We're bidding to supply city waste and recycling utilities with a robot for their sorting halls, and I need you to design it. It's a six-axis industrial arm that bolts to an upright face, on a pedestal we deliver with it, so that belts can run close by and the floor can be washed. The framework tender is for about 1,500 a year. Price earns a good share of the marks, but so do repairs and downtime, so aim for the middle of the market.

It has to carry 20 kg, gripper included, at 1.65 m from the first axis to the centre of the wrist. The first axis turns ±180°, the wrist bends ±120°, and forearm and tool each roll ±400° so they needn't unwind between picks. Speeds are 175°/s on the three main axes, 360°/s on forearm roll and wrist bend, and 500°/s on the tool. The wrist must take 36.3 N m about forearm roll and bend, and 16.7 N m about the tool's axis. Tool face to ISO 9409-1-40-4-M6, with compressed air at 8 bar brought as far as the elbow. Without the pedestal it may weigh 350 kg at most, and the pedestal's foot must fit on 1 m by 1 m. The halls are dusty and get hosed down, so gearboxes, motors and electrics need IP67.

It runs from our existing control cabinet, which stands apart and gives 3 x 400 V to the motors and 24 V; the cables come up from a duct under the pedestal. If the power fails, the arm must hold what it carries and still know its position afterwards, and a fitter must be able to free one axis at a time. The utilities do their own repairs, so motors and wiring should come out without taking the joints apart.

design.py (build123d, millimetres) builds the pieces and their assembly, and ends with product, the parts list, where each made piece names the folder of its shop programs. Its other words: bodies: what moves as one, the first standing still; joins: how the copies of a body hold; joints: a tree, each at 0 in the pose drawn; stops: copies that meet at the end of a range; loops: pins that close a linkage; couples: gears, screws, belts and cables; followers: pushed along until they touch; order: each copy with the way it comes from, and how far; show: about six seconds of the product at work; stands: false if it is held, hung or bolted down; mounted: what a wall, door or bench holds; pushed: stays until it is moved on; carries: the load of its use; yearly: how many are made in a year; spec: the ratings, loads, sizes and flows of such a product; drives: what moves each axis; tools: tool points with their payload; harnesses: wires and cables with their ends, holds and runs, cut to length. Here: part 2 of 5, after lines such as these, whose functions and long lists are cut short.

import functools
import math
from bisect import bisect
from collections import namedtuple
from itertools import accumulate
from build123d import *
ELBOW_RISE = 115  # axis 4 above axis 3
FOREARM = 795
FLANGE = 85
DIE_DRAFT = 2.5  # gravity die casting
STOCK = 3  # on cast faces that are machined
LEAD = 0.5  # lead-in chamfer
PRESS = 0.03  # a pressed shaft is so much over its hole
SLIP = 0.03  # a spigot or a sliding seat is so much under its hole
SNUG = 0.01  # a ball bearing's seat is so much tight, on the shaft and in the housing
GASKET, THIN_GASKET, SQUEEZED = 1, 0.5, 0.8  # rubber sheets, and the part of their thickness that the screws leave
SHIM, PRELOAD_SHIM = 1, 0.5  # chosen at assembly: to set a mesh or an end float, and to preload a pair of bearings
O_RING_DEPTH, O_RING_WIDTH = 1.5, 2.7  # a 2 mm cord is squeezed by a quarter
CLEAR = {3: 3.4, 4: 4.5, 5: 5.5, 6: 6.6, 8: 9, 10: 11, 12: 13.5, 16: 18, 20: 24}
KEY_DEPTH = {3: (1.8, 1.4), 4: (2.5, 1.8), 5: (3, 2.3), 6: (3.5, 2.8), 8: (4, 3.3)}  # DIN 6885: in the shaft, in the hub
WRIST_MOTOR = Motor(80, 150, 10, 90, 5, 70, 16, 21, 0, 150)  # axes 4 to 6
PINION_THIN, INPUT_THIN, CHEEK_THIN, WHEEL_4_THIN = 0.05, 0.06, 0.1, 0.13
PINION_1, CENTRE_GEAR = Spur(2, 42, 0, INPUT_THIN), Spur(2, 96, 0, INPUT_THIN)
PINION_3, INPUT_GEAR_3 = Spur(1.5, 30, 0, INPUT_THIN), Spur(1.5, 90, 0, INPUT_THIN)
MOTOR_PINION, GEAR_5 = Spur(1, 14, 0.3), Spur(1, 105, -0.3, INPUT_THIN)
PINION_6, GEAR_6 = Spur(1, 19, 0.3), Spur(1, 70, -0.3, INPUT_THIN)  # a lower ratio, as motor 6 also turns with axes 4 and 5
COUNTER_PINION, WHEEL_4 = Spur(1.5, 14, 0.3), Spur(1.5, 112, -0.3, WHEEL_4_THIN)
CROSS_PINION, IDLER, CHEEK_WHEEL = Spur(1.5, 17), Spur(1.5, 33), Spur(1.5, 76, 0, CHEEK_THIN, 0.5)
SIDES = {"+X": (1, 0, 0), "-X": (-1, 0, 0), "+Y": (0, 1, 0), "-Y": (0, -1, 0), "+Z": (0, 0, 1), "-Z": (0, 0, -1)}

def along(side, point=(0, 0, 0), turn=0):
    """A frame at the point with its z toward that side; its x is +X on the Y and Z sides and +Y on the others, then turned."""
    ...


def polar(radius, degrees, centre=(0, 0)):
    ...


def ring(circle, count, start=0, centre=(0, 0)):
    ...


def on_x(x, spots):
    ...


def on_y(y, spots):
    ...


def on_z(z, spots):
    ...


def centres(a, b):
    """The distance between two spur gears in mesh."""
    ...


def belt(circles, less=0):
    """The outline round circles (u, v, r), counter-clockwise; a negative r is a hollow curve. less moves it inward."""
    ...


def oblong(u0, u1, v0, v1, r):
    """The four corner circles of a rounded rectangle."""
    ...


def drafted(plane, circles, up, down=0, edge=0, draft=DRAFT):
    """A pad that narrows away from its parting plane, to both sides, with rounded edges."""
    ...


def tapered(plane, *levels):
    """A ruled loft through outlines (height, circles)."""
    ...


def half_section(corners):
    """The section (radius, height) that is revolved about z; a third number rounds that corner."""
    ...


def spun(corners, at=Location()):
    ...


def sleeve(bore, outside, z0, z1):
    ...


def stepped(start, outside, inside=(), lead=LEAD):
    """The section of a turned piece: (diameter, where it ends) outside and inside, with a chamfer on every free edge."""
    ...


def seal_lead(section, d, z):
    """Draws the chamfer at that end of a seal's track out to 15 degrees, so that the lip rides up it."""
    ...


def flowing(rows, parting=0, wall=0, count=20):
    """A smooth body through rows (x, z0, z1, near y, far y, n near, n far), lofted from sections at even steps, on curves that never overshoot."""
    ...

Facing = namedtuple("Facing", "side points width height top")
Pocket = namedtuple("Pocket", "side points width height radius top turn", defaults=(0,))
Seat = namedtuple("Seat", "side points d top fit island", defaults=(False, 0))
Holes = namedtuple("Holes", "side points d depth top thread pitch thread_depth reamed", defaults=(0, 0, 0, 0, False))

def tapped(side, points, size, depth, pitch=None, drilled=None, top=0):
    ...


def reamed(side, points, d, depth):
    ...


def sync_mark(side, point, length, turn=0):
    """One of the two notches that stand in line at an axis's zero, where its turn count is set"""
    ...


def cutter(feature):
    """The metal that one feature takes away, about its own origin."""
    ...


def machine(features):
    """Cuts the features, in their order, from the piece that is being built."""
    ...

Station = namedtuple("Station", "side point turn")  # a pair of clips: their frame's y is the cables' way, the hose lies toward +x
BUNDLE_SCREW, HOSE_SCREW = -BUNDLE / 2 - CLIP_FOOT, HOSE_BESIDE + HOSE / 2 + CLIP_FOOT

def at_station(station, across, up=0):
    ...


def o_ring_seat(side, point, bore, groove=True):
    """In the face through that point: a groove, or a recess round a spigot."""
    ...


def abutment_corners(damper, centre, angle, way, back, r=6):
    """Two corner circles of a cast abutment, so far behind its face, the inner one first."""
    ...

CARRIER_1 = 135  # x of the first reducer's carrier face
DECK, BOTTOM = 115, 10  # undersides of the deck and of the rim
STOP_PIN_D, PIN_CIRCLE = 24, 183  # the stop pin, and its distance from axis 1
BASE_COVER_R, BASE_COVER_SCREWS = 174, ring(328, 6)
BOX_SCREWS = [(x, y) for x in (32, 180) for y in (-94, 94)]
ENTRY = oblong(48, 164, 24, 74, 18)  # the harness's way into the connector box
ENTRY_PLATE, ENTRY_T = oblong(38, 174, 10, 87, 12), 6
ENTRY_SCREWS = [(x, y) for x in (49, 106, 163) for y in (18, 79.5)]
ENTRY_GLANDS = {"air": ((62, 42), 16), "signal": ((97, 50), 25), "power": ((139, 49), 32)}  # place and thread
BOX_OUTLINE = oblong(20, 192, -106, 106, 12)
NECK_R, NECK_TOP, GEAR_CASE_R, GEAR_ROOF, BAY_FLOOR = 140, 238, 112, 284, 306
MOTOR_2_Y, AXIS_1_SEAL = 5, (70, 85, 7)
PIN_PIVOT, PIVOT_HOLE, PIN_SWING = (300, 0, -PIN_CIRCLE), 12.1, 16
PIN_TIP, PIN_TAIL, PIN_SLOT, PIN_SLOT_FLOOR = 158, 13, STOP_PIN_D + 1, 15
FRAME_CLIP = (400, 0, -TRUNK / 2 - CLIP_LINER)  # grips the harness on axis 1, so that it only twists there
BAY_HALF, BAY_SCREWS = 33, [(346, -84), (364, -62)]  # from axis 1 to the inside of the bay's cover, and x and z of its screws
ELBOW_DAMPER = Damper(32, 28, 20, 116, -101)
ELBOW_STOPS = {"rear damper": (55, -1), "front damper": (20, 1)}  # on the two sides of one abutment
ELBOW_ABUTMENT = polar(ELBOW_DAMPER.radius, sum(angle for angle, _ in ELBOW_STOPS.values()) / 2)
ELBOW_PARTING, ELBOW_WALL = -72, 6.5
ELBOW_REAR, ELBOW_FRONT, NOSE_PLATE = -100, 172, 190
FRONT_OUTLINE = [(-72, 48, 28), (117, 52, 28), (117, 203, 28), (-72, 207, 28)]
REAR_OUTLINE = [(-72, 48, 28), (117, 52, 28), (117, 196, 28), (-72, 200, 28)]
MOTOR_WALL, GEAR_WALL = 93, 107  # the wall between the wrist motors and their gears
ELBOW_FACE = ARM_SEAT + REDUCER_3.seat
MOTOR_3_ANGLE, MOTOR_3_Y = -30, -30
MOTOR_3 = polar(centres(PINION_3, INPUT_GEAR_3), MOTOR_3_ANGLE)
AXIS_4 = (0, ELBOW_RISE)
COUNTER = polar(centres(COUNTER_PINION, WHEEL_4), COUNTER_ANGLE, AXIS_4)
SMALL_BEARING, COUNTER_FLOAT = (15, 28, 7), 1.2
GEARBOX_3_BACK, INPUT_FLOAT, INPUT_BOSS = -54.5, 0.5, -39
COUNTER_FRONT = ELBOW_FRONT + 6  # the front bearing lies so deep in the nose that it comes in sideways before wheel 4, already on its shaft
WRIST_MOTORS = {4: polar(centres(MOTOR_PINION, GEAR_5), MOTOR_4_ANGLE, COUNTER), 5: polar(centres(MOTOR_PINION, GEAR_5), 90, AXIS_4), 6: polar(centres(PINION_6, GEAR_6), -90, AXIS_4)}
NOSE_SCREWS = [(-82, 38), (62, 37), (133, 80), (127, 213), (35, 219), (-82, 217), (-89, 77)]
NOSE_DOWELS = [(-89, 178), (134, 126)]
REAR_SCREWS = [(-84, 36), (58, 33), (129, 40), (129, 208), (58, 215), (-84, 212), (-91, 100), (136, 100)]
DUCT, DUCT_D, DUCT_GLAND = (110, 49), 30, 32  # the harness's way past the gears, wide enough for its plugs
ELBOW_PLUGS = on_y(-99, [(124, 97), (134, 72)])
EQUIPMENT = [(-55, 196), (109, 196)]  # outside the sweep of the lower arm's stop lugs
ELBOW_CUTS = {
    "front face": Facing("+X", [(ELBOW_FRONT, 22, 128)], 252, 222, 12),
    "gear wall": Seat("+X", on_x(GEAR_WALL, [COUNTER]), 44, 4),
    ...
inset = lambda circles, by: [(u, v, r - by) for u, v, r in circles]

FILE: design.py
def elbow_skin():
    parting = Plane.XZ.offset(-ELBOW_PARTING)
    with BuildPart() as skin:
        add(tapered(Plane.YZ, (ELBOW_REAR - 8, REAR_OUTLINE), (ELBOW_FRONT + 8, FRONT_OUTLINE)))
        add(drafted(parting, [(0, 0, 98), (*MOTOR_3, 70)], 18, 25, edge=6))  # gearbox 3
        add(drafted(parting, [(0, 0, 96)], ELBOW_PARTING - ELBOW_FACE + STOCK, edge=3))
        add(drafted(parting, oblong(MOTOR_3[0] - 53, MOTOR_3[0] + 53, MOTOR_3[1] - 53, MOTOR_3[1] + 53, 24), 0, MOTOR_3_Y + STOCK - ELBOW_PARTING))
        add(drafted(parting, oblong(-22, 50, -22, 44, 20), 0, INPUT_BOSS - ELBOW_PARTING, edge=3))  # behind the input gear's bearing, run into box and motor pad
        rear, front = (abutment_corners(ELBOW_DAMPER, (0, 0), *stop, 1) for stop in ELBOW_STOPS.values())
        add(drafted(parting, front + rear[::-1], ELBOW_PARTING - ELBOW_DAMPER.floor + ELBOW_DAMPER.height, edge=3))
    return skin.part


def outward(y, z):
    """The way from a place in the box to its nearest wall."""
    return (Vector(y, z) - Vector(min(max(y, -72), 117), min(max(z, 54), 196))).normalized()


def wall_boss(spot, r, x0, x1):
    """A screw boss inside the box, run out to the nearest wall."""
    out = outward(*spot) * 16
    with BuildPart() as boss:
        extrude(Plane.YZ.offset(x0) * belt([(*spot, r), (spot[0] + out.X, spot[1] + out.Y, r + 4)]), x1 - x0)
    return boss.part


def elbow_core():
    with BuildPart() as wall:
        extrude(Plane.YZ.offset(MOTOR_WALL - 2.5) * belt(FRONT_OUTLINE), GEAR_WALL - MOTOR_WALL + 5)
        add([spun(sleeve(0, WRIST_MOTOR.spigot - 6, MOTOR_WALL - 5, GEAR_WALL + 5), along("+X", (0, *spot))) for spot in WRIST_MOTORS.values()], mode=Mode.SUBTRACT)
    with BuildPart() as core:
        add(tapered(Plane.YZ, (ELBOW_REAR - 12, inset(REAR_OUTLINE, ELBOW_WALL)), (ELBOW_FRONT + 12, inset(FRONT_OUTLINE, ELBOW_WALL))))
        add(wall.part, mode=Mode.SUBTRACT)
        add(spun([(0, -100), (94, -100), (94, -74), (82, -68), (82, -47, 8), (0, -47)], along("+Y")), mode=Mode.SUBTRACT)  # back of gearbox 3
        add([wall_boss(spot, 9, GEAR_WALL, ELBOW_FRONT + 13) for spot in NOSE_SCREWS + NOSE_DOWELS], mode=Mode.SUBTRACT)
        add(wall_boss(DUCT, DUCT_D / 2 + 6, GEAR_WALL, ELBOW_FRONT + 13), mode=Mode.SUBTRACT)
        add([wall_boss(spot, 6, ELBOW_REAR - 13, ELBOW_REAR + 20) for spot in REAR_SCREWS], mode=Mode.SUBTRACT)
        for x, z, r, deep in [(*spot, 13, 20) for spot in EQUIPMENT] + [(*ELBOW_ABUTMENT, 26, 18)] + [(x, z, 12, 14) for x, _, z in ELBOW_PLUGS]:
            add(drafted(Plane.XZ.offset(100), [(x, z, r)], 0, deep, edge=3, draft=5), mode=Mode.SUBTRACT)
    return core.part


def gearbox_3_core():
    with BuildPart() as core:
        add(spun([(0, -135), (71.5, -135), (73, ELBOW_PARTING), (73, GEARBOX_3_BACK, 3), (0, GEARBOX_3_BACK)], along("+Y")))
        add(spun([(0, -81.5), (13, -81.5, 2), (17, -76.5, 2), (41.5, -76.5, 3), (42, ELBOW_PARTING), (40.5, 0), (0, 0)], along("+Y", (MOTOR_3[0], 0, MOTOR_3[1]))))
    return core.part


def make_elbow_housing():
    with BuildPart() as housing:
        add(elbow_skin())
        add([elbow_core(), gearbox_3_core()], mode=Mode.SUBTRACT)
        machine(ELBOW_CUTS)
    return housing.part


COVER_FACE, COVER_BACK, COVER_WALL, COVER_EAR = ELBOW_REAR - SQUEEZED * GASKET, -137, 4, 4
ELBOW_COVER_CUTS = {
    "joint face": Facing("+X", [(COVER_FACE, 22, 124)], 254, 218, 3),
    "screw holes": Holes("+X", on_x(COVER_FACE, REAR_SCREWS), CLEAR[5], COVER_EAR + 1),
}


def elbow_cover_form(wall=0):
    """The cover's outside or, less a wall, its inside: a shallow cap whose back curves forward toward the top."""
    crown, level = 640, 75
    with BuildPart() as form:
        add(drafted(Plane.YZ.offset(COVER_FACE + 2 + bool(wall)), inset(REAR_OUTLINE, wall), 0, 45, draft=4))
        with Locations((COVER_BACK + crown, 20, level)):
            Cylinder(crown - wall, 300, rotation=(90, 0, 0), mode=Mode.INTERSECT)
        fillet(form.faces().sort_by(Axis.X)[0].edges(), 12 - wall)
        for y, z in REAR_SCREWS:  # each screw stands in a recess
            out = outward(y, z) * 16
            recess = lambda r: [(y, z, r + wall), (y + out.X, z + out.Y, r + wall + 3)]
            add(tapered(Plane.YZ, (COVER_BACK, recess(6.5)), (COVER_FACE + (4 if wall else -COVER_EAR), recess(5))), mode=Mode.SUBTRACT)
    return form.part


def make_elbow_cover():
    with BuildPart() as cover:
        add(elbow_cover_form())
        add(elbow_cover_form(COVER_WALL), mode=Mode.SUBTRACT)
        machine(ELBOW_COVER_CUTS)
    return cover.part


# ================================================================ nose: the forearm's bearing housing (origin: axis 3)
NOSE_R, NOSE_END = 74, 308
TUBE_BEARING, TUBE_SEAL = (90, 125, 18), (100, 130, 12)  # 71918
REAR_BEARING_X, FRONT_BEARING_X = 180, 275
BRACKET_SCREWS = [(-54, 37), (-80, 62)]
GLAND_FACE = NOSE_PLATE - 2
AXIS_4_MARK = 45  # degrees from +Y toward +Z
NOSE_CUTS = {
    "joint face": Facing("-X", [(ELBOW_FRONT, 22, 128)], 254, 224, 4),
    "bore": Seat("-X", on_x(FRONT_BEARING_X + 1, [AXIS_4]), 118, FRONT_BEARING_X + 1 - ELBOW_FRONT),
    "rear bearing seat": Seat("-X", on_x(REAR_BEARING_X + TUBE_BEARING[2], [AXIS_4]), TUBE_BEARING[1] - SNUG, REAR_BEARING_X + TUBE_BEARING[2] - ELBOW_FRONT, True),
    "countershaft boss": Seat("-X", on_x(COUNTER_FRONT, [COUNTER]), 44, COUNTER_FRONT - ELBOW_FRONT),
    "countershaft seat": Seat("-X", on_x(COUNTER_FRONT + SMALL_BEARING[2], [COUNTER]), SMALL_BEARING[1] - SNUG, SMALL_BEARING[2], True),
    "countershaft relief": Seat("-X", on_x(COUNTER_FRONT + SMALL_BEARING[2] + 1, [COUNTER]), 23, 1),
    "screw holes": Holes("-X", on_x(ELBOW_FRONT, NOSE_SCREWS), CLEAR[8], 10),
    "dowel holes": reamed("-X", on_x(ELBOW_FRONT, NOSE_DOWELS), 8.03, 10),
    "end face": Seat("+X", on_x(NOSE_END, [AXIS_4]), 2 * NOSE_R + 6, 4),
    "seal seat": Seat("+X", on_x(NOSE_END - TUBE_SEAL[2], [AXIS_4]), TUBE_SEAL[1], TUBE_SEAL[2], True),
    "front bearing seat": Seat("+X", on_x(FRONT_BEARING_X, [AXIS_4]), TUBE_BEARING[1] - SNUG, NOSE_END - TUBE_SEAL[2] - FRONT_BEARING_X, True),
    "axis 4 mark": sync_mark("+X", (NOSE_END - 3, *polar(NOSE_R - 1, AXIS_4_MARK, AXIS_4)), 11, AXIS_4_MARK - 90),
    "gland face": Seat("+X", on_x(GLAND_FACE, [DUCT]), 44, 3),
    "counterbores": Seat("+X", on_x(ELBOW_FRONT + 9, NOSE_SCREWS), 15, 10),
    "bracket threads": tapped("+X", on_x(NOSE_PLATE, BRACKET_SCREWS), 6, 12),
    "gland thread": tapped("-X", on_x(ELBOW_FRONT, [DUCT]), DUCT_GLAND, 22, 1.5),
}


def nose_skin():
    with BuildPart() as skin:
        add(drafted(Plane.YZ.offset(ELBOW_FRONT - STOCK), FRONT_OUTLINE, NOSE_PLATE - ELBOW_FRONT + STOCK, edge=10, draft=3))
        add(spun([(0, NOSE_PLATE - 1), (NOSE_R + 9, NOSE_PLATE - 1), (NOSE_R + 2.5, NOSE_PLATE + 2, 5), (NOSE_R, NOSE_END + STOCK, 7), (0, NOSE_END + STOCK)], along("+X", (0, *AXIS_4))))
        rib = lambda x, out, r: (x, [(way * (NOSE_R + out), ELBOW_RISE, r) for way in (-1, 1)])
        add(tapered(Plane.YZ, rib(NOSE_PLATE - 1, 1, 6), rib(NOSE_END - 22, 0, 4)))
    return skin.part


def nose_core():
    """The bore, hollowed between the bearings, and a relief in the back of the plate"""
    back = ELBOW_FRONT - STOCK
    with BuildPart() as core:
        add(drafted(Plane.YZ.offset(back), inset(FRONT_OUTLINE, 11), NOSE_PLATE - 7 - back, 20, edge=4, draft=3))
        bosses = [(*AXIS_4, NOSE_R + 2), (*COUNTER, 21), (*DUCT, 26), *((*spot, 15) for spot in NOSE_SCREWS + NOSE_DOWELS + BRACKET_SCREWS)]
        add([drafted(Plane.YZ.offset(back), [boss], 20, draft=3) for boss in bosses], mode=Mode.SUBTRACT)
        add(spun([(0, back - 10), (56.5, back - 10), (56.5, 205), (67, 210, 5), (67, 263, 5), (56.5, 268), (56.5, NOSE_END + STOCK), (55, 340), (0, 340)], along("+X", (0, *AXIS_4))))
    return core.part


def make_nose():
    with BuildPart() as nose:
        add(nose_skin())
        add(nose_core(), mode=Mode.SUBTRACT)
        machine(NOSE_CUTS)
    return nose.part


# ================================================================ forearm tube (z along axis 4, from axis 3)
WRIST_NECK = 178  # from the wrist centre back to the tube's end
TUBE_END = FOREARM - WRIST_NECK
WRIST_SCREWS, WRIST_PILOT = ring(101, 4, 45), 80
WHEEL_4_DOWEL, WRIST_DOWEL = 37.5, 52  # from the axis
WHEEL_4_SCREWS = ring(2 * WHEEL_4_DOWEL, 8, 22.5)
WHEEL_4_SPIGOT, WHEEL_4_END = 60, REAR_BEARING_X + 7  # an O-ring round the spigot, inside the screws, keeps the elbow's oil out of the tube
SHAFT_BEARING, SHAFT_BEARING_X = (20, 42, 12), TUBE_END - 8  # 6004
SHAFT_SEAL, INNER_SEAL = (22, 35, 7), (10, 14, 3)  # at both ends of the two drive shafts: elbow and wrist keep their own oil, and the tube is dry
FLARE_R = 60
TUBE_SKIN = [(0, 174), (48, 174), (48, 288), (53, 291), (53, 298), (70, 307), (70, 315, 3), (47.5, 331, 12), (41, 574, 30), (FLARE_R, 603, 12), (FLARE_R, TUBE_END + 10), (0, TUBE_END + 10)]
TUBE_CORE = [(0, 140), (27, 141), (27, 204), (37, 220), (38, 300), (34, 332), (34, 350), (38, 375), (33, 560), (14.5, 594), (14.5, 660), (0, 661)]
TUBE_TRACK = (FRONT_BEARING_X + TUBE_BEARING[2], NOSE_END + 2)  # the seal's
TUBE_SEATS = seal_lead(stepped(REAR_BEARING_X, [(90 + SNUG, REAR_BEARING_X + 20), (89.4, FRONT_BEARING_X - 2), (90 + SNUG, TUBE_TRACK[0]), (TUBE_SEAL[0], TUBE_TRACK[1]), (150, TUBE_END), (WRIST_PILOT - SLIP, TUBE_END + 4)],
                               [(WHEEL_4_SPIGOT + 2 * O_RING_WIDTH, REAR_BEARING_X + O_RING_DEPTH), (WHEEL_4_SPIGOT, WHEEL_4_END + 1),
                                (20, SHAFT_BEARING_X - 8), (SHAFT_SEAL[1], SHAFT_BEARING_X), (SHAFT_BEARING[1] - SNUG, TUBE_END + 4)]), TUBE_SEAL[0], TUBE_TRACK[0])
TUBE_MARK = sync_mark("+X", (68, 0, NOSE_END + 6), 14)
SCREW_POCKET = Pocket("+X", [(41.8, 0, TUBE_END - 38)], 28, 46, 5.5, 20)
TUBE_EQUIPMENT = on_x(-41, [(way * 18, 342) for way in (-1, 1)])
TUBE_CUTS = {
    "equipment faces": Seat("-X", TUBE_EQUIPMENT, 9, 7),
    "equipment threads": tapped("-X", TUBE_EQUIPMENT, 5, 7),
    "wrist screw holes": Holes("+Z", on_z(TUBE_END, WRIST_SCREWS), CLEAR[8], 16),
    "wrist dowel hole": reamed("+Z", [(0, WRIST_DOWEL, TUBE_END)], 6, 9),
    "wheel threads": tapped("-Z", on_z(REAR_BEARING_X, WHEEL_4_SCREWS), 6, 14),
    "wheel dowel hole": reamed("-Z", [(WHEEL_4_DOWEL, 0, REAR_BEARING_X)], 6, 9),
}


def make_forearm_tube():
    with BuildPart() as tube:
        revolve(half_section(TUBE_SKIN), Axis.Z)
        revolve(half_section(TUBE_CORE), Axis.Z, mode=Mode.SUBTRACT)
        revolve(half_section(TUBE_SEATS), Axis.Z, mode=Mode.INTERSECT)
        add([Rot(0, 0, 45 + 90 * k) * along("+X", SCREW_POCKET.points[0]) * cutter(SCREW_POCKET) for k in range(4)], mode=Mode.SUBTRACT)
        add(Rot(0, 0, AXIS_4_MARK) * along("+X", TUBE_MARK.points[0]) * cutter(TUBE_MARK), mode=Mode.SUBTRACT)
        machine(TUBE_CUTS)
    return tube.part


# ================================================================ wrist (origin: the wrist centre)
HEAD_R, CHEEK_IN, CHEEK_FLOOR, CHEEK_OUT = 70.5, 35, 55, 71
CROSS_X, CHEEK_TAIL_R = -118, 36


def triangle_angle(opposite, a, b):
    return math.degrees(math.acos((a * a + b * b - opposite * opposite) / (2 * a * b)))


# Each idler's pin has a ground spigot, pressed into a seat that is bored in one set-up with the cross shaft's; the spigot takes the tooth forces
IDLER_SPIGOT, IDLER_SEAT_DEPTH = 16, 5.5
IDLER_AT_WHEEL = triangle_angle(centres(CROSS_PINION, IDLER), centres(IDLER, CHEEK_WHEEL), -CROSS_X)
IDLER_AT_PINION = triangle_angle(centres(IDLER, CHEEK_WHEEL), centres(CROSS_PINION, IDLER), -CROSS_X)
IDLER_AT = polar(centres(IDLER, CHEEK_WHEEL), 180 - IDLER_AT_WHEEL)
CROSS_PHASE = ((CROSS_PINION.teeth + IDLER.teeth) * IDLER_AT_PINION + (IDLER.teeth + CHEEK_WHEEL.teeth) * IDLER_AT_WHEEL) / 360 % 1
RETAINER_T, RETAINER_SCREWS = 3, ring(41, 3, IDLER_AT_PINION + 60)  # over the cross shaft's outer rings, against the bevel gear's thrust
WRIST_ROWS = [(-WRIST_NECK - 6, -60, 60, -60, 60, 2, 2), (-166, -59.5, 59.5, -64, 64, 2.2, 2.2), (-142, -58, 58, -73, 73, 2.9, 2.9), (-105, -58, 58, -74, 74, 4, 4),
              (-62, -60, 60, -73, 73, 6, 6), (-34, -66, 66, -73, 73, 8, 8), (-16, -68, 68, -73, 73, 8, 8), (-4, -66, 66, -70, 70, 8, 8)]
FORK = [(-62, 0, -12), (-75, -88, 14), (90, -88, 14), (90, 88, 14), (-75, 88, 14)]  # clears the tilt body through 120 degrees each way
COVER_SCREWS = [polar(64.5, angle) for angle in (35, 100, 260, 325)] + [(-72, 46), (-72, -46)] + [polar(CHEEK_TAIL_R - 4.5, angle, (CROSS_X, 0)) for angle in (130, 230)]
TRUNNION_BEARING, TRUNNION_SEAL = (70, 90, 10), AXIS_1_SEAL  # 71814, back to back across the fork
TRUNNION_SEAL_Y = CHEEK_IN + 2.5
CROSS_BEARING = (15, 32, 9)  # 7002, a matched pair back to back
CROSS_BORE = 27  # it holds the bevel wheel by its hub until the shaft is in
OIL_WAY, OIL_WAYS = 6, ring(44, 3, IDLER_AT_PINION)[1:]  # from the bevel room into each cheek, beside the retainer: oil passes the lower one, air the upper
WRIST_PLUGS = {"+Z": (-156, 0, 59), "-Z": (-156, 0, -59)}


def cheek_cuts(side):
    way = SIDES[side][1]
    at = lambda y, u=0, v=0: [(u, way * y, -way * v)]  # u and v as the cheek is seen from outside
    deep, pair = CHEEK_OUT - CHEEK_FLOOR, 2 * CROSS_BEARING[2]
    cuts = {
        "face": Facing(side, at(CHEEK_OUT, -46), 240, 146, 6),
        "wheel room": Seat(side, at(CHEEK_FLOOR), 120, deep),
        "idler room": Seat(side, at(CHEEK_FLOOR, *IDLER_AT), 56, deep),
        "pinion room": Seat(side, at(CHEEK_FLOOR, CROSS_X), 52, deep),
        "bearing seat": Seat(side, at(CHEEK_FLOOR - TRUNNION_BEARING[2]), TRUNNION_BEARING[1] - SNUG, TRUNNION_BEARING[2], True),
        "seal seat": Seat(side, at(TRUNNION_SEAL_Y), TRUNNION_SEAL[1], CHEEK_FLOOR - TRUNNION_BEARING[2] - TRUNNION_SEAL_Y, True),
        "trunnion bore": Seat(side, at(CHEEK_IN - 1.5), 76, 4),
        "cross shaft seat": Seat(side, at(CHEEK_FLOOR - pair, CROSS_X), CROSS_BEARING[1] - SNUG, pair, True),
        "cross shaft bore": Seat(side, at(30, CROSS_X), CROSS_BORE, CHEEK_FLOOR - pair - 30),
        "retainer threads": tapped(side, [at(CHEEK_FLOOR, CROSS_X + u, v)[0] for u, v in RETAINER_SCREWS], 4, 10),
        "oil ways": Holes(side, [at(CHEEK_FLOOR, CROSS_X + u, v)[0] for u, v in OIL_WAYS], OIL_WAY, 25),
        "idler seat": Seat(side, at(CHEEK_FLOOR - IDLER_SEAT_DEPTH, *IDLER_AT), IDLER_SPIGOT, IDLER_SEAT_DEPTH, True),
        "idler thread": tapped(side, at(CHEEK_FLOOR - IDLER_SEAT_DEPTH, *IDLER_AT), 8, 12.5, drilled=14.5),
        "cover threads": tapped(side, on_y(way * CHEEK_OUT, COVER_SCREWS), 4, 9),
    }
    return {f"{'far' if way > 0 else 'near'} {name}": cut for name, cut in cuts.items()}


WRIST_CUTS = {
    **cheek_cuts("+Y"),
    **cheek_cuts("-Y"),
    "rear face": Facing("-X", [(-WRIST_NECK, 0, 0)], 128, 128, 8),
    "pilot bore": Seat("-X", [(8 - WRIST_NECK, 0, 0)], WRIST_PILOT, 8, True),
    "O-ring groove": o_ring_seat("-X", (-WRIST_NECK, 0, 0), 84),
    "screw threads": tapped("-X", on_x(-WRIST_NECK, WRIST_SCREWS), 8, 16),
    "dowel hole": reamed("-X", [(-WRIST_NECK, 0, WRIST_DOWEL)], 6.03, 8),
    **{f"{side} plug {what}": cut for side, point in WRIST_PLUGS.items() for what, cut in (("face", Seat(side, [point], 22, 5)), ("thread", tapped(side, [point], 12, 15, 1.5, 26)))},
    "axis 5 mark": sync_mark("+X", (HEAD_R - 3, CHEEK_IN + 3, 0), 16, 90),
}


def wrist_skin():
    with BuildPart() as skin:
        add(flowing(WRIST_ROWS))
        add(drafted(Plane.XZ, [(0, 0, HEAD_R), (CROSS_X, 0, CHEEK_TAIL_R + 2)], CHEEK_OUT + STOCK, CHEEK_OUT + STOCK, edge=3))
        add([drafted(Plane.XZ, [(x, math.copysign(42, z), 20)], 19, 19, edge=6) for x, _, z in WRIST_PLUGS.values()])
    return skin.part


def wrist_cores():
    with BuildPart() as bevels:  # the room of the bevel gears, open to the tube
        add(spun([(0, -220), (38.5, -219), (38.5, CROSS_X - 22), (30, CROSS_X - 17), (0, CROSS_X - 17)], along("+X")))
        add(drafted(Plane.XZ, [(-91, -29, 20), (-91, 29, 20), (CROSS_X - 8, 0, 41)], 32.5, 32.5, edge=14))
    return [bevels.part, drafted(Plane.XZ, FORK, CHEEK_IN, CHEEK_IN, edge=4)]


def make_wrist_housing():
    with BuildPart() as housing:
        add(wrist_skin())
        add(wrist_cores(), mode=Mode.SUBTRACT)
        machine(WRIST_CUTS)
    return housing.part


# The cover lies on z = 0 with axis 5 along z.
WRIST_COVER_OUTLINE, WRIST_COVER_RIM = [(0, 0, 69), (CROSS_X, 0, CHEEK_TAIL_R)], 4.5
WRIST_COVER_CUTS = {
    "joint face": Facing("-Z", [(-42, 0, 0)], 232, 146, 2),
    "screw holes": Holes("-Z", on_z(0, COVER_SCREWS), CLEAR[4], 6),
}


def wrist_cover_skin():
    with BuildPart() as skin:
        add(drafted(Plane.XY.offset(-1.5), WRIST_COVER_OUTLINE, WRIST_COVER_RIM + 1.5, edge=0.8, draft=DIE_DRAFT))
        add(tapered(Plane.XY, (WRIST_COVER_RIM - 0.5, inset(WRIST_COVER_OUTLINE, 8.5)), (13, [(0, 0, 9), (CROSS_X, 0, 2.5)])))  # ridge
    return skin.part


def wrist_cover_core():
    return tapered(Plane.XY, (-2, inset(WRIST_COVER_OUTLINE, 8.5)), (0.3, inset(WRIST_COVER_OUTLINE, 9)), (9, [(0, 0, 8), (CROSS_X, 0, 1.5)]))


def make_wrist_cover():
    with BuildPart() as cover:
        add(wrist_cover_skin())
        add(wrist_cover_core(), mode=Mode.SUBTRACT)
        machine(WRIST_COVER_CUTS)
    return cover.part


TILT_HALF, TILT_R, TILT_NOSE, TILT_REAR = 33, 46, 71, -32
TRUNNION_CIRCLE, TRUNNION_PILOT = 56, 47
TRUNNION_SCREWS = [polar(TRUNNION_CIRCLE / 2, way * angle) for way in (1, -1) for angle in (45, 90, 135)]
TRUNNION_DOWEL = polar(TRUNNION_CIRCLE / 2, 67.5)
FLANGE_BEARING, FLANGE_SEAL = (25, 47, 12), (30, 50, 7)  # 6005
FLANGE_SHOULDER = 28
FLANGE_BEARINGS_X = (FLANGE_SHOULDER + PRELOAD_SHIM, 51)
END_CAP = (60, 7)
TILT_CUTS = {
    **{f"{name} {what}": cut for name, side, way in (("far", "+Y", 1), ("near", "-Y", -1)) for what, cut in (
        ("face", Facing(side, [(0, way * TILT_HALF, 0)], 2 * TILT_R + 4, 2 * TILT_R + 4, 4)),
        ("pilot bore", Seat(side, [(0, way * 14, 0)], TRUNNION_PILOT, TILT_HALF - 14, True)),
        ("threads", tapped(side, on_y(way * TILT_HALF, TRUNNION_SCREWS), 5, 8, drilled=9.3)))},
    "dowel hole": reamed("+Y", [(TRUNNION_DOWEL[0], TILT_HALF, -TRUNNION_DOWEL[1])], 4, 6),
    "nose face": Seat("+X", [(TILT_NOSE, 0, 0)], 68, 5),
    "seal seat": Seat("+X", [(TILT_NOSE - FLANGE_SEAL[2], 0, 0)], FLANGE_SEAL[1], FLANGE_SEAL[2], True),
    "front bearing seat": Seat("+X", [(FLANGE_BEARINGS_X[1], 0, 0)], FLANGE_BEARING[1] - SNUG, TILT_NOSE - FLANGE_SEAL[2] - FLANGE_BEARINGS_X[1], True),
    "bore": Seat("+X", [(FLANGE_BEARINGS_X[0] + 11, 0, 0)], 42, 12),
    "mark of axes 5 and 6": sync_mark("+X", (TILT_NOSE - 3, 32, 0), 10, 90),
    "rear face": Seat("-X", [(TILT_REAR, 0, 0)], 98, 15),
    "cap seat": Seat("-X", [(TILT_REAR + END_CAP[1], 0, 0)], END_CAP[0], END_CAP[1], True),
    "gear room": Seat("-X", [(FLANGE_SHOULDER - 3, 0, 0)], 57, FLANGE_SHOULDER - 3 - TILT_REAR),
    "rear bearing seat": Seat("-X", [(FLANGE_BEARINGS_X[0] + 12, 0, 0)], FLANGE_BEARING[1] - SNUG, 15 + PRELOAD_SHIM, True),
}


def tilt_skin():
    with BuildPart() as skin:
        add(drafted(Plane.XZ, [(0, 0, TILT_R)], TILT_HALF + 2, TILT_HALF + 2, edge=4))
        add(spun([(0, 0), (32, 0), (30, TILT_NOSE + 2, 5), (0, TILT_NOSE + 3)], along("+X")))
    return skin.part


def tilt_core():
    return spun([(0, -63), (26, -62), (26, 20), (19, 23), (19, 98), (0, 99)], along("+X"))


def make_tilt_body():
    with BuildPart() as body:
        add(tilt_skin())
        add(tilt_core(), mode=Mode.SUBTRACT)
        machine(TILT_CUTS)
    return body.part


# ================================================================ motor covers (on z = 0)
LID_HEIGHT = 10


def lid_screws(motor):
    return ring(motor.side - 14, 4)


def motor_outline(motor):
    return oblong(-motor.side / 2, motor.side / 2, -motor.side / 2, motor.side / 2, 20 if motor is WRIST_MOTOR else 11)


def lid_skin(motor):
    return drafted(Plane.XY.offset(-1.5), motor_outline(motor), LID_HEIGHT + 1.5, edge=2, draft=DIE_DRAFT)


def lid_core(motor):
    return drafted(Plane.XY.offset(-2), [(0, 0, motor.side / 2 - 14)], LID_HEIGHT - 2, edge=3, draft=10)


def lid_cuts(motor):
    return {"joint face": Facing("-Z", [(0, 0, 0)], motor.side + 8, motor.side + 8, 2),
            "screw holes": Holes("-Z", on_z(0, lid_screws(motor)), CLEAR[4], 6),
            "counterbores": Seat("+Z", on_z(5, lid_screws(motor)), 8, 6)}


def make_motor_cover(motor):
    with BuildPart() as cover:
        add(lid_skin(motor))
        add(lid_core(motor), mode=Mode.SUBTRACT)
        machine(lid_cuts(motor))
    return cover.part

# ================================================================ gears and shafts, all along their own z
def half_tooth(module, teeth, shift, thin, radius):
    """Half the angle that an involute tooth of 20 degrees fills at a radius."""
    angle = math.radians(20)
    involute = lambda a: math.tan(a) - a
    base = module * teeth / 2 * math.cos(angle)
    return (math.pi / 2 + 2 * shift * math.tan(angle) - thin / module) / teeth + involute(angle) - involute(math.acos(min(1, base / radius)))


def tip_d(gear):
    return gear.module * (gear.teeth + 2 + 2 * gear.shift)


@functools.cache
def tooth_gaps(gear):
    """The face between the teeth and a circle just outside them."""
    tip = tip_d(gear) / 2
    root = tip - 2.25 * gear.module
    radii = [root + (tip + 0.05 - root) * k / 8 for k in range(9)]
    flank = [(r, math.degrees(half_tooth(*gear[:4], r))) for r in radii]
    step = 360 / gear.teeth
    edges = []
    for k in range(gear.teeth):
        middle = (k + gear.phase) * step
        rising, falling = [polar(r, middle - a) for r, a in flank], [polar(r, middle + a) for r, a in flank[::-1]]
        edges += [Edge.make_spline([Vector(p) for p in rising]), Edge.make_line(rising[-1], falling[0]), Edge.make_spline([Vector(p) for p in falling]),
                  Edge.make_three_point_arc(falling[-1], polar(root, middle + step / 2), polar(root, middle + step - flank[0][1]))]
    return Face(Wire.make_circle(tip + 1), [Wire(edges)])


def cut_teeth(gear, z0, z1):
    extrude(Plane.XY.offset(z0) * tooth_gaps(gear), z1 - z0, dir=(0, 0, 1), mode=Mode.SUBTRACT, clean=False)


def cut_keyway(bore, key):
    """The broached keyway of a hub, toward +x."""
    Box(bore / 2 + KEY_DEPTH[key][1], key, 200, align=(Align.MIN, Align.CENTER, Align.CENTER), mode=Mode.SUBTRACT)


def key_seat(shaft, key, length, z):
    depth, width = KEY_DEPTH[key][0], key - 0.02  # P9: the key is pressed in
    return Pocket("+X", [(shaft / 2 - depth, 0, z)], width, length + 0.1, width / 2 - 0.001, depth + 0.1)


def open_key_seat(shaft, key, length, z):
    """For a square-ended key at the end of a shaft: its whole length bears."""
    return key_seat(shaft, key, length + key, z)._replace(top=key + 0.2)


# Blank and the heights between which it has teeth; the motor pinions are measured from the motor's flange.
Blank = namedtuple("Blank", "gear teeth_from teeth_to section bore key", defaults=(0, 0))
MOTOR_SHOULDER = 6
PINION_1_BLANK = Blank(PINION_1, 31, 47, stepped(MOTOR_SHOULDER, [(42, 31), (tip_d(PINION_1), 47)], [(24, 37), (33, 47)]), 24, 8)
PINION_3_BLANK = Blank(PINION_3, 27, 41, stepped(MOTOR_SHOULDER, [(32, 27), (tip_d(PINION_3), 41)], [(19, 41)]), 19, 6)
PINION_SHANK, PINION_PIN_Z = 10 - SLIP, 14  # set in retaining compound; the cross pin carries the torque
SHORT_PINION_BLANK = Blank(MOTOR_PINION, 21, 33, stepped(5, [(PINION_SHANK, 21), (tip_d(MOTOR_PINION), 33)]))
PINION_6_BLANK = Blank(PINION_6, 21, 33, stepped(5, [(PINION_SHANK, 21), (tip_d(PINION_6), 33)]))
LONG_PINION_BLANK = Blank(MOTOR_PINION, 40, 52, stepped(5, [(PINION_SHANK, 21), (11.6, 40), (tip_d(MOTOR_PINION), 52)]))
GEAR_5_X, GEAR_6_X, WHEEL_4_X = 134, 115, 150
GEAR_5_HUB, GEAR_6_HUB = WHEEL_4_X - SHIM - GEAR_5_X, 13
LARGE_GEAR_BLANK = Blank(GEAR_5, 0, 10, stepped(0, [(tip_d(GEAR_5), 10), (26, GEAR_5_HUB)], [(18, GEAR_5_HUB)]), 18, 3)
SMALL_GEAR_BLANK = Blank(GEAR_6, 0, 10, stepped(0, [(tip_d(GEAR_6), 10), (20, GEAR_6_HUB)], [(10 + SLIP, GEAR_6_HUB)]), 10, 3)
COUNTERSHAFT_BLANK = Blank(COUNTER_PINION, 149, 171, stepped(GEAR_WALL - 7, [(15 + SNUG, GEAR_WALL), (18 + PRESS, GEAR_6_X + GEAR_5_HUB), (21, 134), (17.5, 149), (tip_d(COUNTER_PINION), 171), (17.5, COUNTER_FRONT), (15 + SNUG, COUNTER_FRONT + SMALL_BEARING[2])]))
COUNTERSHAFT_CUTS = {"key seat": key_seat(18, 3, 12, GEAR_6_X + GEAR_5_HUB / 2)}
WHEEL_4_BLANK = Blank(WHEEL_4, WHEEL_4_X, 170, stepped(WHEEL_4_X, [(tip_d(WHEEL_4), 170), (100, REAR_BEARING_X - PRELOAD_SHIM), (89.9, REAR_BEARING_X), (WHEEL_4_SPIGOT - SLIP, WHEEL_4_END)],
                                                       [(SHAFT_BEARING[1] - SNUG, WHEEL_4_X + 12), (SHAFT_SEAL[1], WHEEL_4_X + 20), (30, WHEEL_4_END)]))
WHEEL_4_CUTS = {"screw holes": Holes("-Z", on_z(WHEEL_4_X, WHEEL_4_SCREWS), CLEAR[6], 31), "counterbores": Seat("-Z", on_z(WHEEL_4_X + 7, WHEEL_4_SCREWS), 11, 7),
                "dowel hole": reamed("+Z", [(WHEEL_4_DOWEL, 0, REAR_BEARING_X)], 6.03, 8)}  # blind, so that the dowel is shut in
CHEEK_GEARS = (59, 69)
CROSS_END, CROSS_KEY, CROSS_SCREW_SEAT = 24.3, 10, 64
CROSS_SHAFT_BLANK = Blank(CROSS_PINION._replace(phase=CROSS_PHASE), CHEEK_GEARS[0] - 0.5, CHEEK_GEARS[1] + 0.5,
                          stepped(CROSS_END, [(15 - SNUG, CHEEK_FLOOR - 18), (15 + SNUG, CHEEK_FLOOR), (20, CHEEK_GEARS[0] - 0.5), (tip_d(CROSS_PINION), CHEEK_GEARS[1] + 0.5)]))
CROSS_SHAFT_CUTS = {"key seat": open_key_seat(15, 5, CROSS_KEY, CROSS_END + CROSS_KEY / 2 + 0.2),
                    "screw hole": Holes("+Z", [(0, 0, CROSS_SHAFT_BLANK.teeth_to)], CLEAR[5], 47), "counterbore": Seat("+Z", [(0, 0, CROSS_SCREW_SEAT)], 9.5, 6)}
NEEDLE_CAGE = (25, 29, 10)  # the needles run on the hardened pin and bore
IDLER_BLANK = Blank(IDLER, *CHEEK_GEARS, stepped(CHEEK_GEARS[0], [(tip_d(IDLER), CHEEK_GEARS[1])], [(NEEDLE_CAGE[1], CHEEK_GEARS[1])]))


def trunnion_section(beyond, inside):
    """Pilot and journal, and what lies beyond the shoulder that bears on the preload shim."""
    journal = TRUNNION_BEARING[0] + SNUG
    return seal_lead(stepped(TILT_HALF - 3, [(TRUNNION_PILOT - SLIP, TILT_HALF), (journal, CHEEK_FLOOR + PRELOAD_SHIM), *beyond], inside), journal, TILT_HALF)


WHEEL_5_BLANK = Blank(CHEEK_WHEEL, *CHEEK_GEARS, trunnion_section([(75, CHEEK_GEARS[0]), (tip_d(CHEEK_WHEEL), CHEEK_GEARS[1])], [(0, 35), (42, CHEEK_GEARS[1])]))
TRUNNION_SEAT = 46  # under the heads of the trunnions' screws
trunnion_cuts = lambda top: {"screw holes": Holes("+Z", on_z(top, TRUNNION_SCREWS), CLEAR[5], top - TILT_HALF + 1), "counterbores": Seat("+Z", on_z(TRUNNION_SEAT, TRUNNION_SCREWS), 9.5, top - TRUNNION_SEAT)}
WHEEL_5_CUTS = {**trunnion_cuts(CHEEK_GEARS[1]), "dowel hole": reamed("-Z", [(*TRUNNION_DOWEL, TILT_HALF)], 4.03, 7)}
TRUNNION_END, WHEEL_6_END = 58, 70.5
WHEEL_6_BLANK = Blank(CHEEK_WHEEL, *CHEEK_GEARS, stepped(TRUNNION_END, [(27, CHEEK_GEARS[0]), (tip_d(CHEEK_WHEEL), CHEEK_GEARS[1]), (36, WHEEL_6_END)], [(20, WHEEL_6_END)], 0.3), 20, 6)


def make_spur(blank, cuts=None, pin_at=None):
    with BuildPart() as gear:
        revolve(half_section(blank.section), Axis.Z)
        if blank.key:
            cut_keyway(blank.bore, blank.key)
        if pin_at:
            cut_pin_hole(pin_at)
        machine(cuts or {})
        cut_teeth(*blank[:3])
    return gear.part


CROSS_PIN = 3


def cut_pin_hole(z, d=CROSS_PIN):
    with Locations((0, 0, z)):
        Cylinder(d / 2, 60, rotation=(0, 90, 0), mode=Mode.SUBTRACT)


def make_pinion_1():
    return make_spur(PINION_1_BLANK)


def make_pinion_3():
    return make_spur(PINION_3_BLANK)


def make_short_pinion():
    return make_spur(SHORT_PINION_BLANK, pin_at=PINION_PIN_Z)


def make_pinion_6():
    return make_spur(PINION_6_BLANK, pin_at=PINION_PIN_Z)


def make_long_pinion():
    return make_spur(LONG_PINION_BLANK, pin_at=PINION_PIN_Z)


def make_large_input_gear():
    return make_spur(LARGE_GEAR_BLANK)


def make_small_input_gear():
    return make_spur(SMALL_GEAR_BLANK)


def make_countershaft():
    return make_spur(COUNTERSHAFT_BLANK, COUNTERSHAFT_CUTS)


def make_wheel_4():
    return make_spur(WHEEL_4_BLANK, WHEEL_4_CUTS)


def make_cross_shaft():
    return make_spur(CROSS_SHAFT_BLANK, CROSS_SHAFT_CUTS)


def make_idler():
    return make_spur(IDLER_BLANK)


def make_wheel_5():
    return make_spur(WHEEL_5_BLANK, WHEEL_5_CUTS)


def make_wheel_6():
    return make_spur(WHEEL_6_BLANK)


Bevel = namedtuple("Bevel", "module teeth mate face bore key front rim hub length phase")
BEVEL_APEX = FOREARM + CROSS_X
BEVEL_BACK = CHEEK_FLOOR - 2 * CROSS_BEARING[2] - SHIM
BEVEL_PINION_5 = Bevel(2, 24, 36, 10, 20 - SNUG, 3, 29.5, 40, 28, BEVEL_APEX - TUBE_END - 4 - SHIM, 0)
BEVEL_WHEEL_5 = Bevel(2, 36, 24, 10, 15, 5, 21, 29.5, CROSS_BORE - 0.4, BEVEL_BACK, 0.5)
BEVEL_PINION_6 = Bevel(2, 15, 22, 6.5, 10 - 2 * SNUG, 0, 18.5, 24.5, 17, 33, 0)
BEVEL_WHEEL_6 = Bevel(2, 22, 15, 6.5, 15, 5, 13.4, 21, CROSS_BORE - 0.4, BEVEL_BACK, 0.5)
TILT_PINION = Bevel(2.5, 16, 21, 10, 0, 0, 20, 29, 26, 30, 0)  # cut on the tilt shaft
FLANGE_WHEEL = Bevel(2.5, 21, 16, 10, 20, 6, 15.5, 24, 31, FLANGE_SHOULDER, 0)
BEVEL_PIN_Z = 28.5


def cone_point(gear, height, part=1):
    """Radius and z of the point that lies so high above the pitch cone, at that part of the way from apex to heel."""
    cone = math.atan2(gear.teeth, gear.mate)
    return part * (gear.module * gear.teeth / 2 + height * math.cos(cone)), part * (gear.module * gear.mate / 2 - height * math.sin(cone))


def toe_part(gear):
    return 1 - gear.face / math.hypot(*cone_point(gear, 0))


def bevel_rim(gear):
    """The toothed part of the section, from the front face round to the hub."""
    under = -1.25 * gear.module - 0.5
    heel, toe = cone_point(gear, under), cone_point(gear, under, toe_part(gear))
    return [(toe[0] - (gear.front - toe[1]) * gear.mate / gear.teeth, gear.front), cone_point(gear, gear.module, toe_part(gear)), cone_point(gear, gear.module), heel,
            (heel[0], gear.rim), (gear.hub / 2, gear.rim)]


def bevel_section(gear):
    r, hub = gear.bore / 2, gear.hub / 2
    return [(r + LEAD, gear.front), *bevel_rim(gear), (hub, gear.length - LEAD), (hub - LEAD, gear.length), (r + LEAD, gear.length), (r, gear.length - LEAD), (r, gear.front + LEAD)]


def bevel_flank(gear, count=9):
    """One flank of the gap that lies toward +x, root to tip, in the plane that touches the back cone. The flank is ruled through the apex."""
    stretch = math.hypot(gear.teeth, gear.mate) / gear.mate
    teeth, pitch_line = gear.teeth * stretch, Vector(cone_point(gear, 0)[0], 0, cone_point(gear, 0)[1])
    points = []
    for k in range(count):
        height = gear.module * (2.35 * k / (count - 1) - 1.25)
        angle = (math.pi / teeth - half_tooth(gear.module, teeth, 0, PINION_THIN, gear.module * teeth / 2 + height)) * stretch
        r, z = cone_point(gear, height)
        ray = Vector(r * math.cos(angle), r * math.sin(angle), z)
        points.append(ray * (pitch_line.dot(pitch_line) / ray.dot(pitch_line)))
    return points


def make_bevel(gear, section=None, cuts=None):
    def gap_outline(part):
        left = [point * part for point in bevel_flank(gear)]
        right = [Vector(p.X, -p.Y, p.Z) for p in left[::-1]]
        r, z = cone_point(gear, 2 * gear.module, part)
        return Wire([Edge.make_spline(left), Edge.make_line(left[-1], (r, 0, z)), Edge.make_line((r, 0, z), right[0]), Edge.make_spline(right), Edge.make_line(right[-1], left[0])])
    gap = Solid.make_loft([gap_outline(toe_part(gear) - 0.02), gap_outline(1.02)], ruled=True)
    with BuildPart() as bevel:
        revolve(half_section(section or bevel_section(gear)), Axis.Z)
        machine(cuts or {})
        if gear.key:
            cut_keyway(gear.bore, gear.key)
        elif gear.bore:
            cut_pin_hole(BEVEL_PIN_Z)
        add([gap.rotate(Axis.Z, (k + 0.5 - gear.phase) * 360 / gear.teeth) for k in range(gear.teeth)], mode=Mode.SUBTRACT, clean=False)
    return bevel.part


def make_bevel_pinion_5():
    return make_bevel(BEVEL_PINION_5)


def make_bevel_wheel_5():
    return make_bevel(BEVEL_WHEEL_5)


def make_bevel_pinion_6():
    return make_bevel(BEVEL_PINION_6)


def make_bevel_wheel_6():
    return make_bevel(BEVEL_WHEEL_6)


def make_flange_bevel_wheel():
    return make_bevel(FLANGE_WHEEL)


def make_turned(section, cuts=None, pin=None):
    with BuildPart() as piece:
        revolve(half_section(section), Axis.Z)
        machine(cuts or {})
        if pin:
            cut_pin_hole(*pin)
    return piece.part


THRUST_WASHER = 1
OUTER_FROM, OUTER_TO = GEAR_6_X + GEAR_6_HUB + SHIM + THRUST_WASHER, BEVEL_APEX - BEVEL_PINION_6.length - SHIM - THRUST_WASHER
# Bevel pinion 6 overhangs two needle bearings, which stand before the seal, in the wrist's oil; a bush carries the shaft's lightly loaded rear end.
PINION_BEARING, PINION_SPAN = (10, 14, 10), 25  # HK1010 in a 14 N6 seat, and from one to the other
PINION_BEARINGS_X = [OUTER_TO - LEAD - PINION_BEARING[2] - back for back in (PINION_SPAN, 0)]
INNER_SEAL_X = PINION_BEARINGS_X[0] - INNER_SEAL[2]
OUTER_SHAFT = stepped(OUTER_FROM, [(18 - SLIP, GEAR_5_X - 1.3), (17, GEAR_5_X), (18 - SLIP, WHEEL_4_X + 0.7), (20 + SNUG, WHEEL_4_X + 12.7), (SHAFT_SEAL[0], WHEEL_4_X + 24),  # the rear bearing has no shoulder to meet
                                   (23, SHAFT_BEARING_X - 12), (SHAFT_SEAL[0], SHAFT_BEARING_X), (20 + SNUG, OUTER_TO)],
                      [(INNER_SEAL[1], OUTER_FROM + 3), (12, OUTER_FROM + 13), (11, INNER_SEAL_X), (PINION_BEARING[1] - SNUG, OUTER_TO)], 0.3)
OUTER_SHAFT_CUTS = {"rear key seat": key_seat(18, 3, 12, GEAR_5_X + 8), "front key seat": key_seat(20, 3, 12, TUBE_END + 13)}
INNER_SHAFT = stepped(GEAR_6_X - 4, [(10, GEAR_6_X - 1.1), (9.6, GEAR_6_X), (10, BEVEL_APEX - BEVEL_PINION_6.front)])
INNER_SHAFT_CUTS = {"key seat": key_seat(10, 3, 12, GEAR_6_X + 6.8)}
TILT_BEARING = (20, 42, 12)  # 7004, back to back
TILT_BEARINGS_Y = (TILT_PINION.length + SHIM, TRUNNION_END - TILT_BEARING[2])
TILT_SPACER_Y = TILT_BEARINGS_Y[0] + TILT_BEARING[2]
TRUNNION = trunnion_section([(75, TRUNNION_END)], [(TILT_BEARING[1] - SNUG, TILT_SPACER_Y), (37, TILT_BEARINGS_Y[1]), (TILT_BEARING[1] - SNUG, TRUNNION_END)])
END_GAP = 0.3  # a shaft ends so far inside its hub, so that the end screw clamps the hub
TILT_SHAFT = [(0, TILT_PINION.front), *bevel_rim(TILT_PINION),
              *stepped(0, [(TILT_PINION.hub, TILT_PINION.length), (20 + SNUG, TRUNNION_END - END_GAP), (20 - SNUG, WHEEL_6_END - END_GAP)], lead=0.3)[2:-1]]
TILT_SHAFT_CUTS = {"key seat": open_key_seat(20, 6, 12, TRUNNION_END + 6.1), "end thread": tapped("+Z", [(0, 0, WHEEL_6_END - END_GAP)], 6, 15)}
IDLER_SCREW_SEAT = 59  # class 12.9 at 30 N m: 21 kN keep the pin's shoulder on the cheek
IDLER_FLOAT, IDLER_HEAD = 0.5, 2  # the end play under the pin's head is more than the 0.4 by which washer, idler and pin can add up
IDLER_PIN_END = CHEEK_GEARS[1] + IDLER_FLOAT + IDLER_HEAD
IDLER_PIN = stepped(CHEEK_FLOOR - IDLER_SEAT_DEPTH + END_GAP, [(IDLER_SPIGOT + PRESS, CHEEK_FLOOR), (NEEDLE_CAGE[0], IDLER_PIN_END - IDLER_HEAD), (33, IDLER_PIN_END)], [(CLEAR[8], IDLER_SCREW_SEAT), (15, IDLER_PIN_END)])
DRAW_NUT_HEAD = 4
DRAW_NUT = stepped(-DRAW_NUT_HEAD, [(22, 0), (15 + PRESS, 3)])  # pressed into a bevel wheel, which a screw through the cross shaft draws home from outside
DRAW_NUT_CUTS = {"thread": tapped("-Z", [(0, 0, -DRAW_NUT_HEAD)], 5, 9)}
# Tool face to ISO 9409-1-40-4-M6: 50 h8 spigot, 25 H7 bore, 6 H7 dowel hole
FLANGE_END, FLANGE_TRACK = FLANGE_WHEEL.front + END_GAP, (FLANGE_BEARINGS_X[1] + FLANGE_BEARING[2], 73)
TOOL_FLANGE = stepped(FLANGE_END, [(FLANGE_WHEEL.bore + PRESS, FLANGE_SHOULDER), (25 + SNUG, FLANGE_TRACK[0]), (FLANGE_SEAL[0], FLANGE_TRACK[1]), (58, FLANGE - 6), (49.98, FLANGE)], [(0, FLANGE - 6), (25, FLANGE)])
TOOL_FLANGE_CUTS = {"tool threads": tapped("+Z", on_z(FLANGE, ring(40, 4, 45)), 6, 14), "dowel hole": reamed("+Z", [(20, 0, FLANGE)], 6, 8),
                    "end thread": tapped("-Z", [(0, 0, FLANGE_END)], 8, 18), "key seat": open_key_seat(20, 6, 12, FLANGE_END + 6.1),
                    "axis 6 mark": sync_mark("+X", (27.5, 0, FLANGE - 9), 12)}
BUSHING_SEAT = 5
BUSHING = stepped(-BUSHING_SEAT, [(25 + PRESS, 0), (25 - SLIP, 11)], [(17, 11)])
CABLE_TUBE_FROM, CABLE_TUBE_TO, CABLE_TUBE_BORE, CABLE_TUBE_SEAT = DECK - 4, BAY_FLOOR + 2, 62, 74 + 2 * PRESS
CABLE_TUBE = seal_lead(stepped(CABLE_TUBE_FROM, [(80, DECK), (CABLE_TUBE_SEAT, CARRIER_1 - 1), (AXIS_1_SEAL[0], CABLE_TUBE_TO)], [(CABLE_TUBE_BORE, CABLE_TUBE_TO)], 1), AXIS_1_SEAL[0], CABLE_TUBE_TO)
LINER_BORE, LINER_MOUTH = 55, 10  # the harness slides on plastic, and comes in over a rounded mouth
LINER_FROM = CABLE_TUBE_FROM - LINER_MOUTH
LINER_TO, LINER_BEAD = CABLE_TUBE_TO + 3, CABLE_TUBE_BORE + 1  # the bead snaps out behind the tube's end, and holds the liner when cold or creep has eased its fit
LINER_WALL = [*stepped(LINER_FROM, [(79, CABLE_TUBE_FROM)], lead=1)[:-2], *((CABLE_TUBE_BORE / 2 + 1.5 * PRESS, z) for z in (CABLE_TUBE_FROM, CABLE_TUBE_TO)),
              (LINER_BEAD / 2, CABLE_TUBE_TO), (LINER_BEAD / 2, CABLE_TUBE_TO + 1), (LINER_BEAD / 2 - 1, LINER_TO), (LINER_BORE / 2 + 1, LINER_TO), (LINER_BORE / 2, LINER_TO - 1)]
STOP_PIN = stepped(-PIN_TAIL, [(STOP_PIN_D, PIN_PIVOT[0] - PIN_TIP)], lead=1)


def make_outer_drive_shaft():
    return make_turned(OUTER_SHAFT, OUTER_SHAFT_CUTS)


def make_inner_drive_shaft():
    return make_turned(INNER_SHAFT, INNER_SHAFT_CUTS, (BEVEL_APEX - BEVEL_PIN_Z,))


def make_trunnion():
    return make_turned(TRUNNION, trunnion_cuts(TRUNNION_END))


def make_tilt_shaft():
    return make_bevel(TILT_PINION, TILT_SHAFT, TILT_SHAFT_CUTS)


def make_idler_pin():
    return make_turned(IDLER_PIN)


def make_draw_nut():
    return make_turned(DRAW_NUT, DRAW_NUT_CUTS)


def make_tool_flange():
    return make_turned(TOOL_FLANGE, TOOL_FLANGE_CUTS)


def make_guide_bushing():
    return make_turned(BUSHING)


def make_cable_tube():
    return make_turned(CABLE_TUBE)


def make_cable_liner():
    return make_turned([*LINER_WALL, (LINER_BORE / 2, LINER_FROM, LINER_MOUTH)])


def make_stop_pin():
    return make_turned(STOP_PIN, pin=(0, PIVOT_HOLE))


# ================================================================ sheet pieces, flat on z = 0
def make_flat(outline, thickness, holes=(), window=None):
    """A piece cut from sheet: an outline of circles, round holes (spots, d) and one window."""
    with BuildPart() as flat:
        with BuildSketch():
            add(belt(outline))
            if window:
                add(belt(window), mode=Mode.SUBTRACT)
            for spots, d in holes:
                with Locations(*spots):
                    Circle(d / 2, mode=Mode.SUBTRACT)
        extrude(amount=thickness)
    return flat.part


def make_gasket(outline, width, spots, ear, hole, thickness):
    """A frame of that width, with an ear at each screw."""
    with BuildPart() as gasket:
        with BuildSketch():
            add(belt(outline))
            add(belt(outline, width), mode=Mode.SUBTRACT)
            with Locations(*spots):
                Circle(ear)
                Circle(hole / 2, mode=Mode.SUBTRACT)
            add(belt(outline, 0.3), mode=Mode.INTERSECT)
        extrude(amount=thickness)
    return gasket.part


BASE_COVER_T, RATING_PLATE_T = 2, 1


def make_base_cover():
    return make_flat([(0, 0, BASE_COVER_R)], BASE_COVER_T, [(BASE_COVER_SCREWS, CLEAR[5])])


def make_base_gasket():
    return make_flat([(0, 0, BASE_COVER_R)], GASKET, [(BASE_COVER_SCREWS, CLEAR[5])], [(0, 0, 153)])


def make_rating_plate():
    return make_flat(oblong(-43, 43, -38, 38, 4), RATING_PLATE_T)


def make_box_gasket():
    return make_gasket(BOX_OUTLINE, 6, BOX_SCREWS, 11, CLEAR[6], GASKET)


def make_elbow_gasket():
    return make_gasket(REAR_OUTLINE, 7, REAR_SCREWS, 8, CLEAR[5], GASKET)


def make_motor_gasket(motor):  # it seals all round the terminal room, inside the four bores for the driver
    return make_flat(inset(motor_outline(motor), 0.2), GASKET, [(lid_screws(motor), CLEAR[4])], terminal_room(motor))


def make_wrist_gasket():
    return make_flat(inset(WRIST_COVER_OUTLINE, 0.2), THIN_GASKET, [(COVER_SCREWS, 4.2)], inset(WRIST_COVER_OUTLINE, 9))


def make_bearing_retainer():
    return make_flat([circle for spot in RETAINER_SCREWS for circle in ((*spot, 4.8), (0, 0, 19))], RETAINER_T, [(RETAINER_SCREWS, CLEAR[4]), ([(0, 0)], CROSS_BORE)])


ENTRY_CUTS = {f"{name} gland thread": tapped("+Z", [(*spot, ENTRY_T)], size, ENTRY_T + 3.5, 1.5) for name, (spot, size) in ENTRY_GLANDS.items()}


def entry_plate_blank():
    return make_flat(ENTRY_PLATE, ENTRY_T, [(ENTRY_SCREWS, CLEAR[4])])


def make_cable_entry_plate():
    with BuildPart() as plate:
        add(entry_plate_blank())
        machine(ENTRY_CUTS)
    return plate.part


def make_entry_gasket():
    return make_flat(ENTRY_PLATE, GASKET, [(ENTRY_SCREWS, CLEAR[4])], ENTRY)


# The bracket that takes the harness at the elbow: x of the flat runs out past the lower arm, and the tab folds back beside it.
BRACKET_T, BRACKET_R, BRACKET_OUT = 6, 6, 236
BRACKET_BAR = (28, 58)
BRACKET_BEND = BRACKET_OUT - BRACKET_T - BRACKET_R
BRACKET_LEG = [(BRACKET_BEND, BRACKET_BAR[1]), (115, BRACKET_BAR[1]), (100, 70), (76, 70), (46, 41), (46, 22), (76, -42), (108, -42), (122, BRACKET_BAR[0]), (BRACKET_BEND, BRACKET_BAR[0])]
BRACKET_TAB = [(0, BRACKET_BAR[0]), (12, BRACKET_BAR[0]), (18, -17), (42, -17), (42, 46), (30, BRACKET_BAR[1]), (0, BRACKET_BAR[1])]  # from the end of the bend
BRACKET_FRONT = NOSE_PLATE + BRACKET_T
TAB_CLIP = Station("-Y", (158, -BRACKET_OUT, 40), 90)
LEG_CLIP = Station("+X", (BRACKET_FRONT, -98, 40), 70)
AIR_OUTLET = (158, -BRACKET_OUT, 2)
to_bracket = lambda x, y, z: (-y, z, BRACKET_FRONT - x)
BRACKET_CUTS = {"leg clip thread": tapped("-Z", [to_bracket(*at_station(LEG_CLIP, BUNDLE_SCREW))], 5, 8),
                "tab clip thread": tapped("+X", [to_bracket(*at_station(TAB_CLIP, BUNDLE_SCREW))], 5, 8),
                "air outlet thread": tapped("+X", [to_bracket(*AIR_OUTLET)], 6, 8)}


def make_harness_bracket():
    with BuildPart() as bracket:
        with BuildSketch():
            Polygon(*BRACKET_LEG, align=None)
            with Locations(*[(-y, z) for y, z in BRACKET_SCREWS]):
                Circle(CLEAR[6] / 2, mode=Mode.SUBTRACT)
        extrude(amount=BRACKET_T, dir=(0, 0, 1))
        revolve(bracket.faces().sort_by(Axis.X)[-1], Axis((BRACKET_BEND, 0, BRACKET_T + BRACKET_R), (0, -1, 0)), 90)
        with BuildSketch(Plane((BRACKET_OUT, 0, BRACKET_T + BRACKET_R), x_dir=(0, 0, 1), z_dir=(-1, 0, 0))):
            Polygon(*BRACKET_TAB, align=None)
        extrude(amount=BRACKET_T, dir=(-1, 0, 0))
        machine(BRACKET_CUTS)
    return bracket.part


# The cover over the loose wires in the frame's bay, from the cable liner to behind the clip, where the sleeve begins.
# Its roof lies on z = 0, with x as the frame; skirt and end wall fold up
BAY_T, BAY_R, BAY_RELIEF = 2, 2, 3
BAY_TOP, BAY_BEND = BAY_HALF + BAY_T, BAY_R + BAY_T
BAY_FROM, BAY_TO, BAY_FAR, BAY_NEAR = CABLE_TUBE_TO + 1, FRAME_CLIP[0] + 8, BAY_R - BAY_HALF, 59  # the roof, as far as it is flat
BAY_AXIS, BAY_NOTCH = BAY_TOP - BAY_BEND, 28  # from the end of a bend to axis 1, and the harness's way out
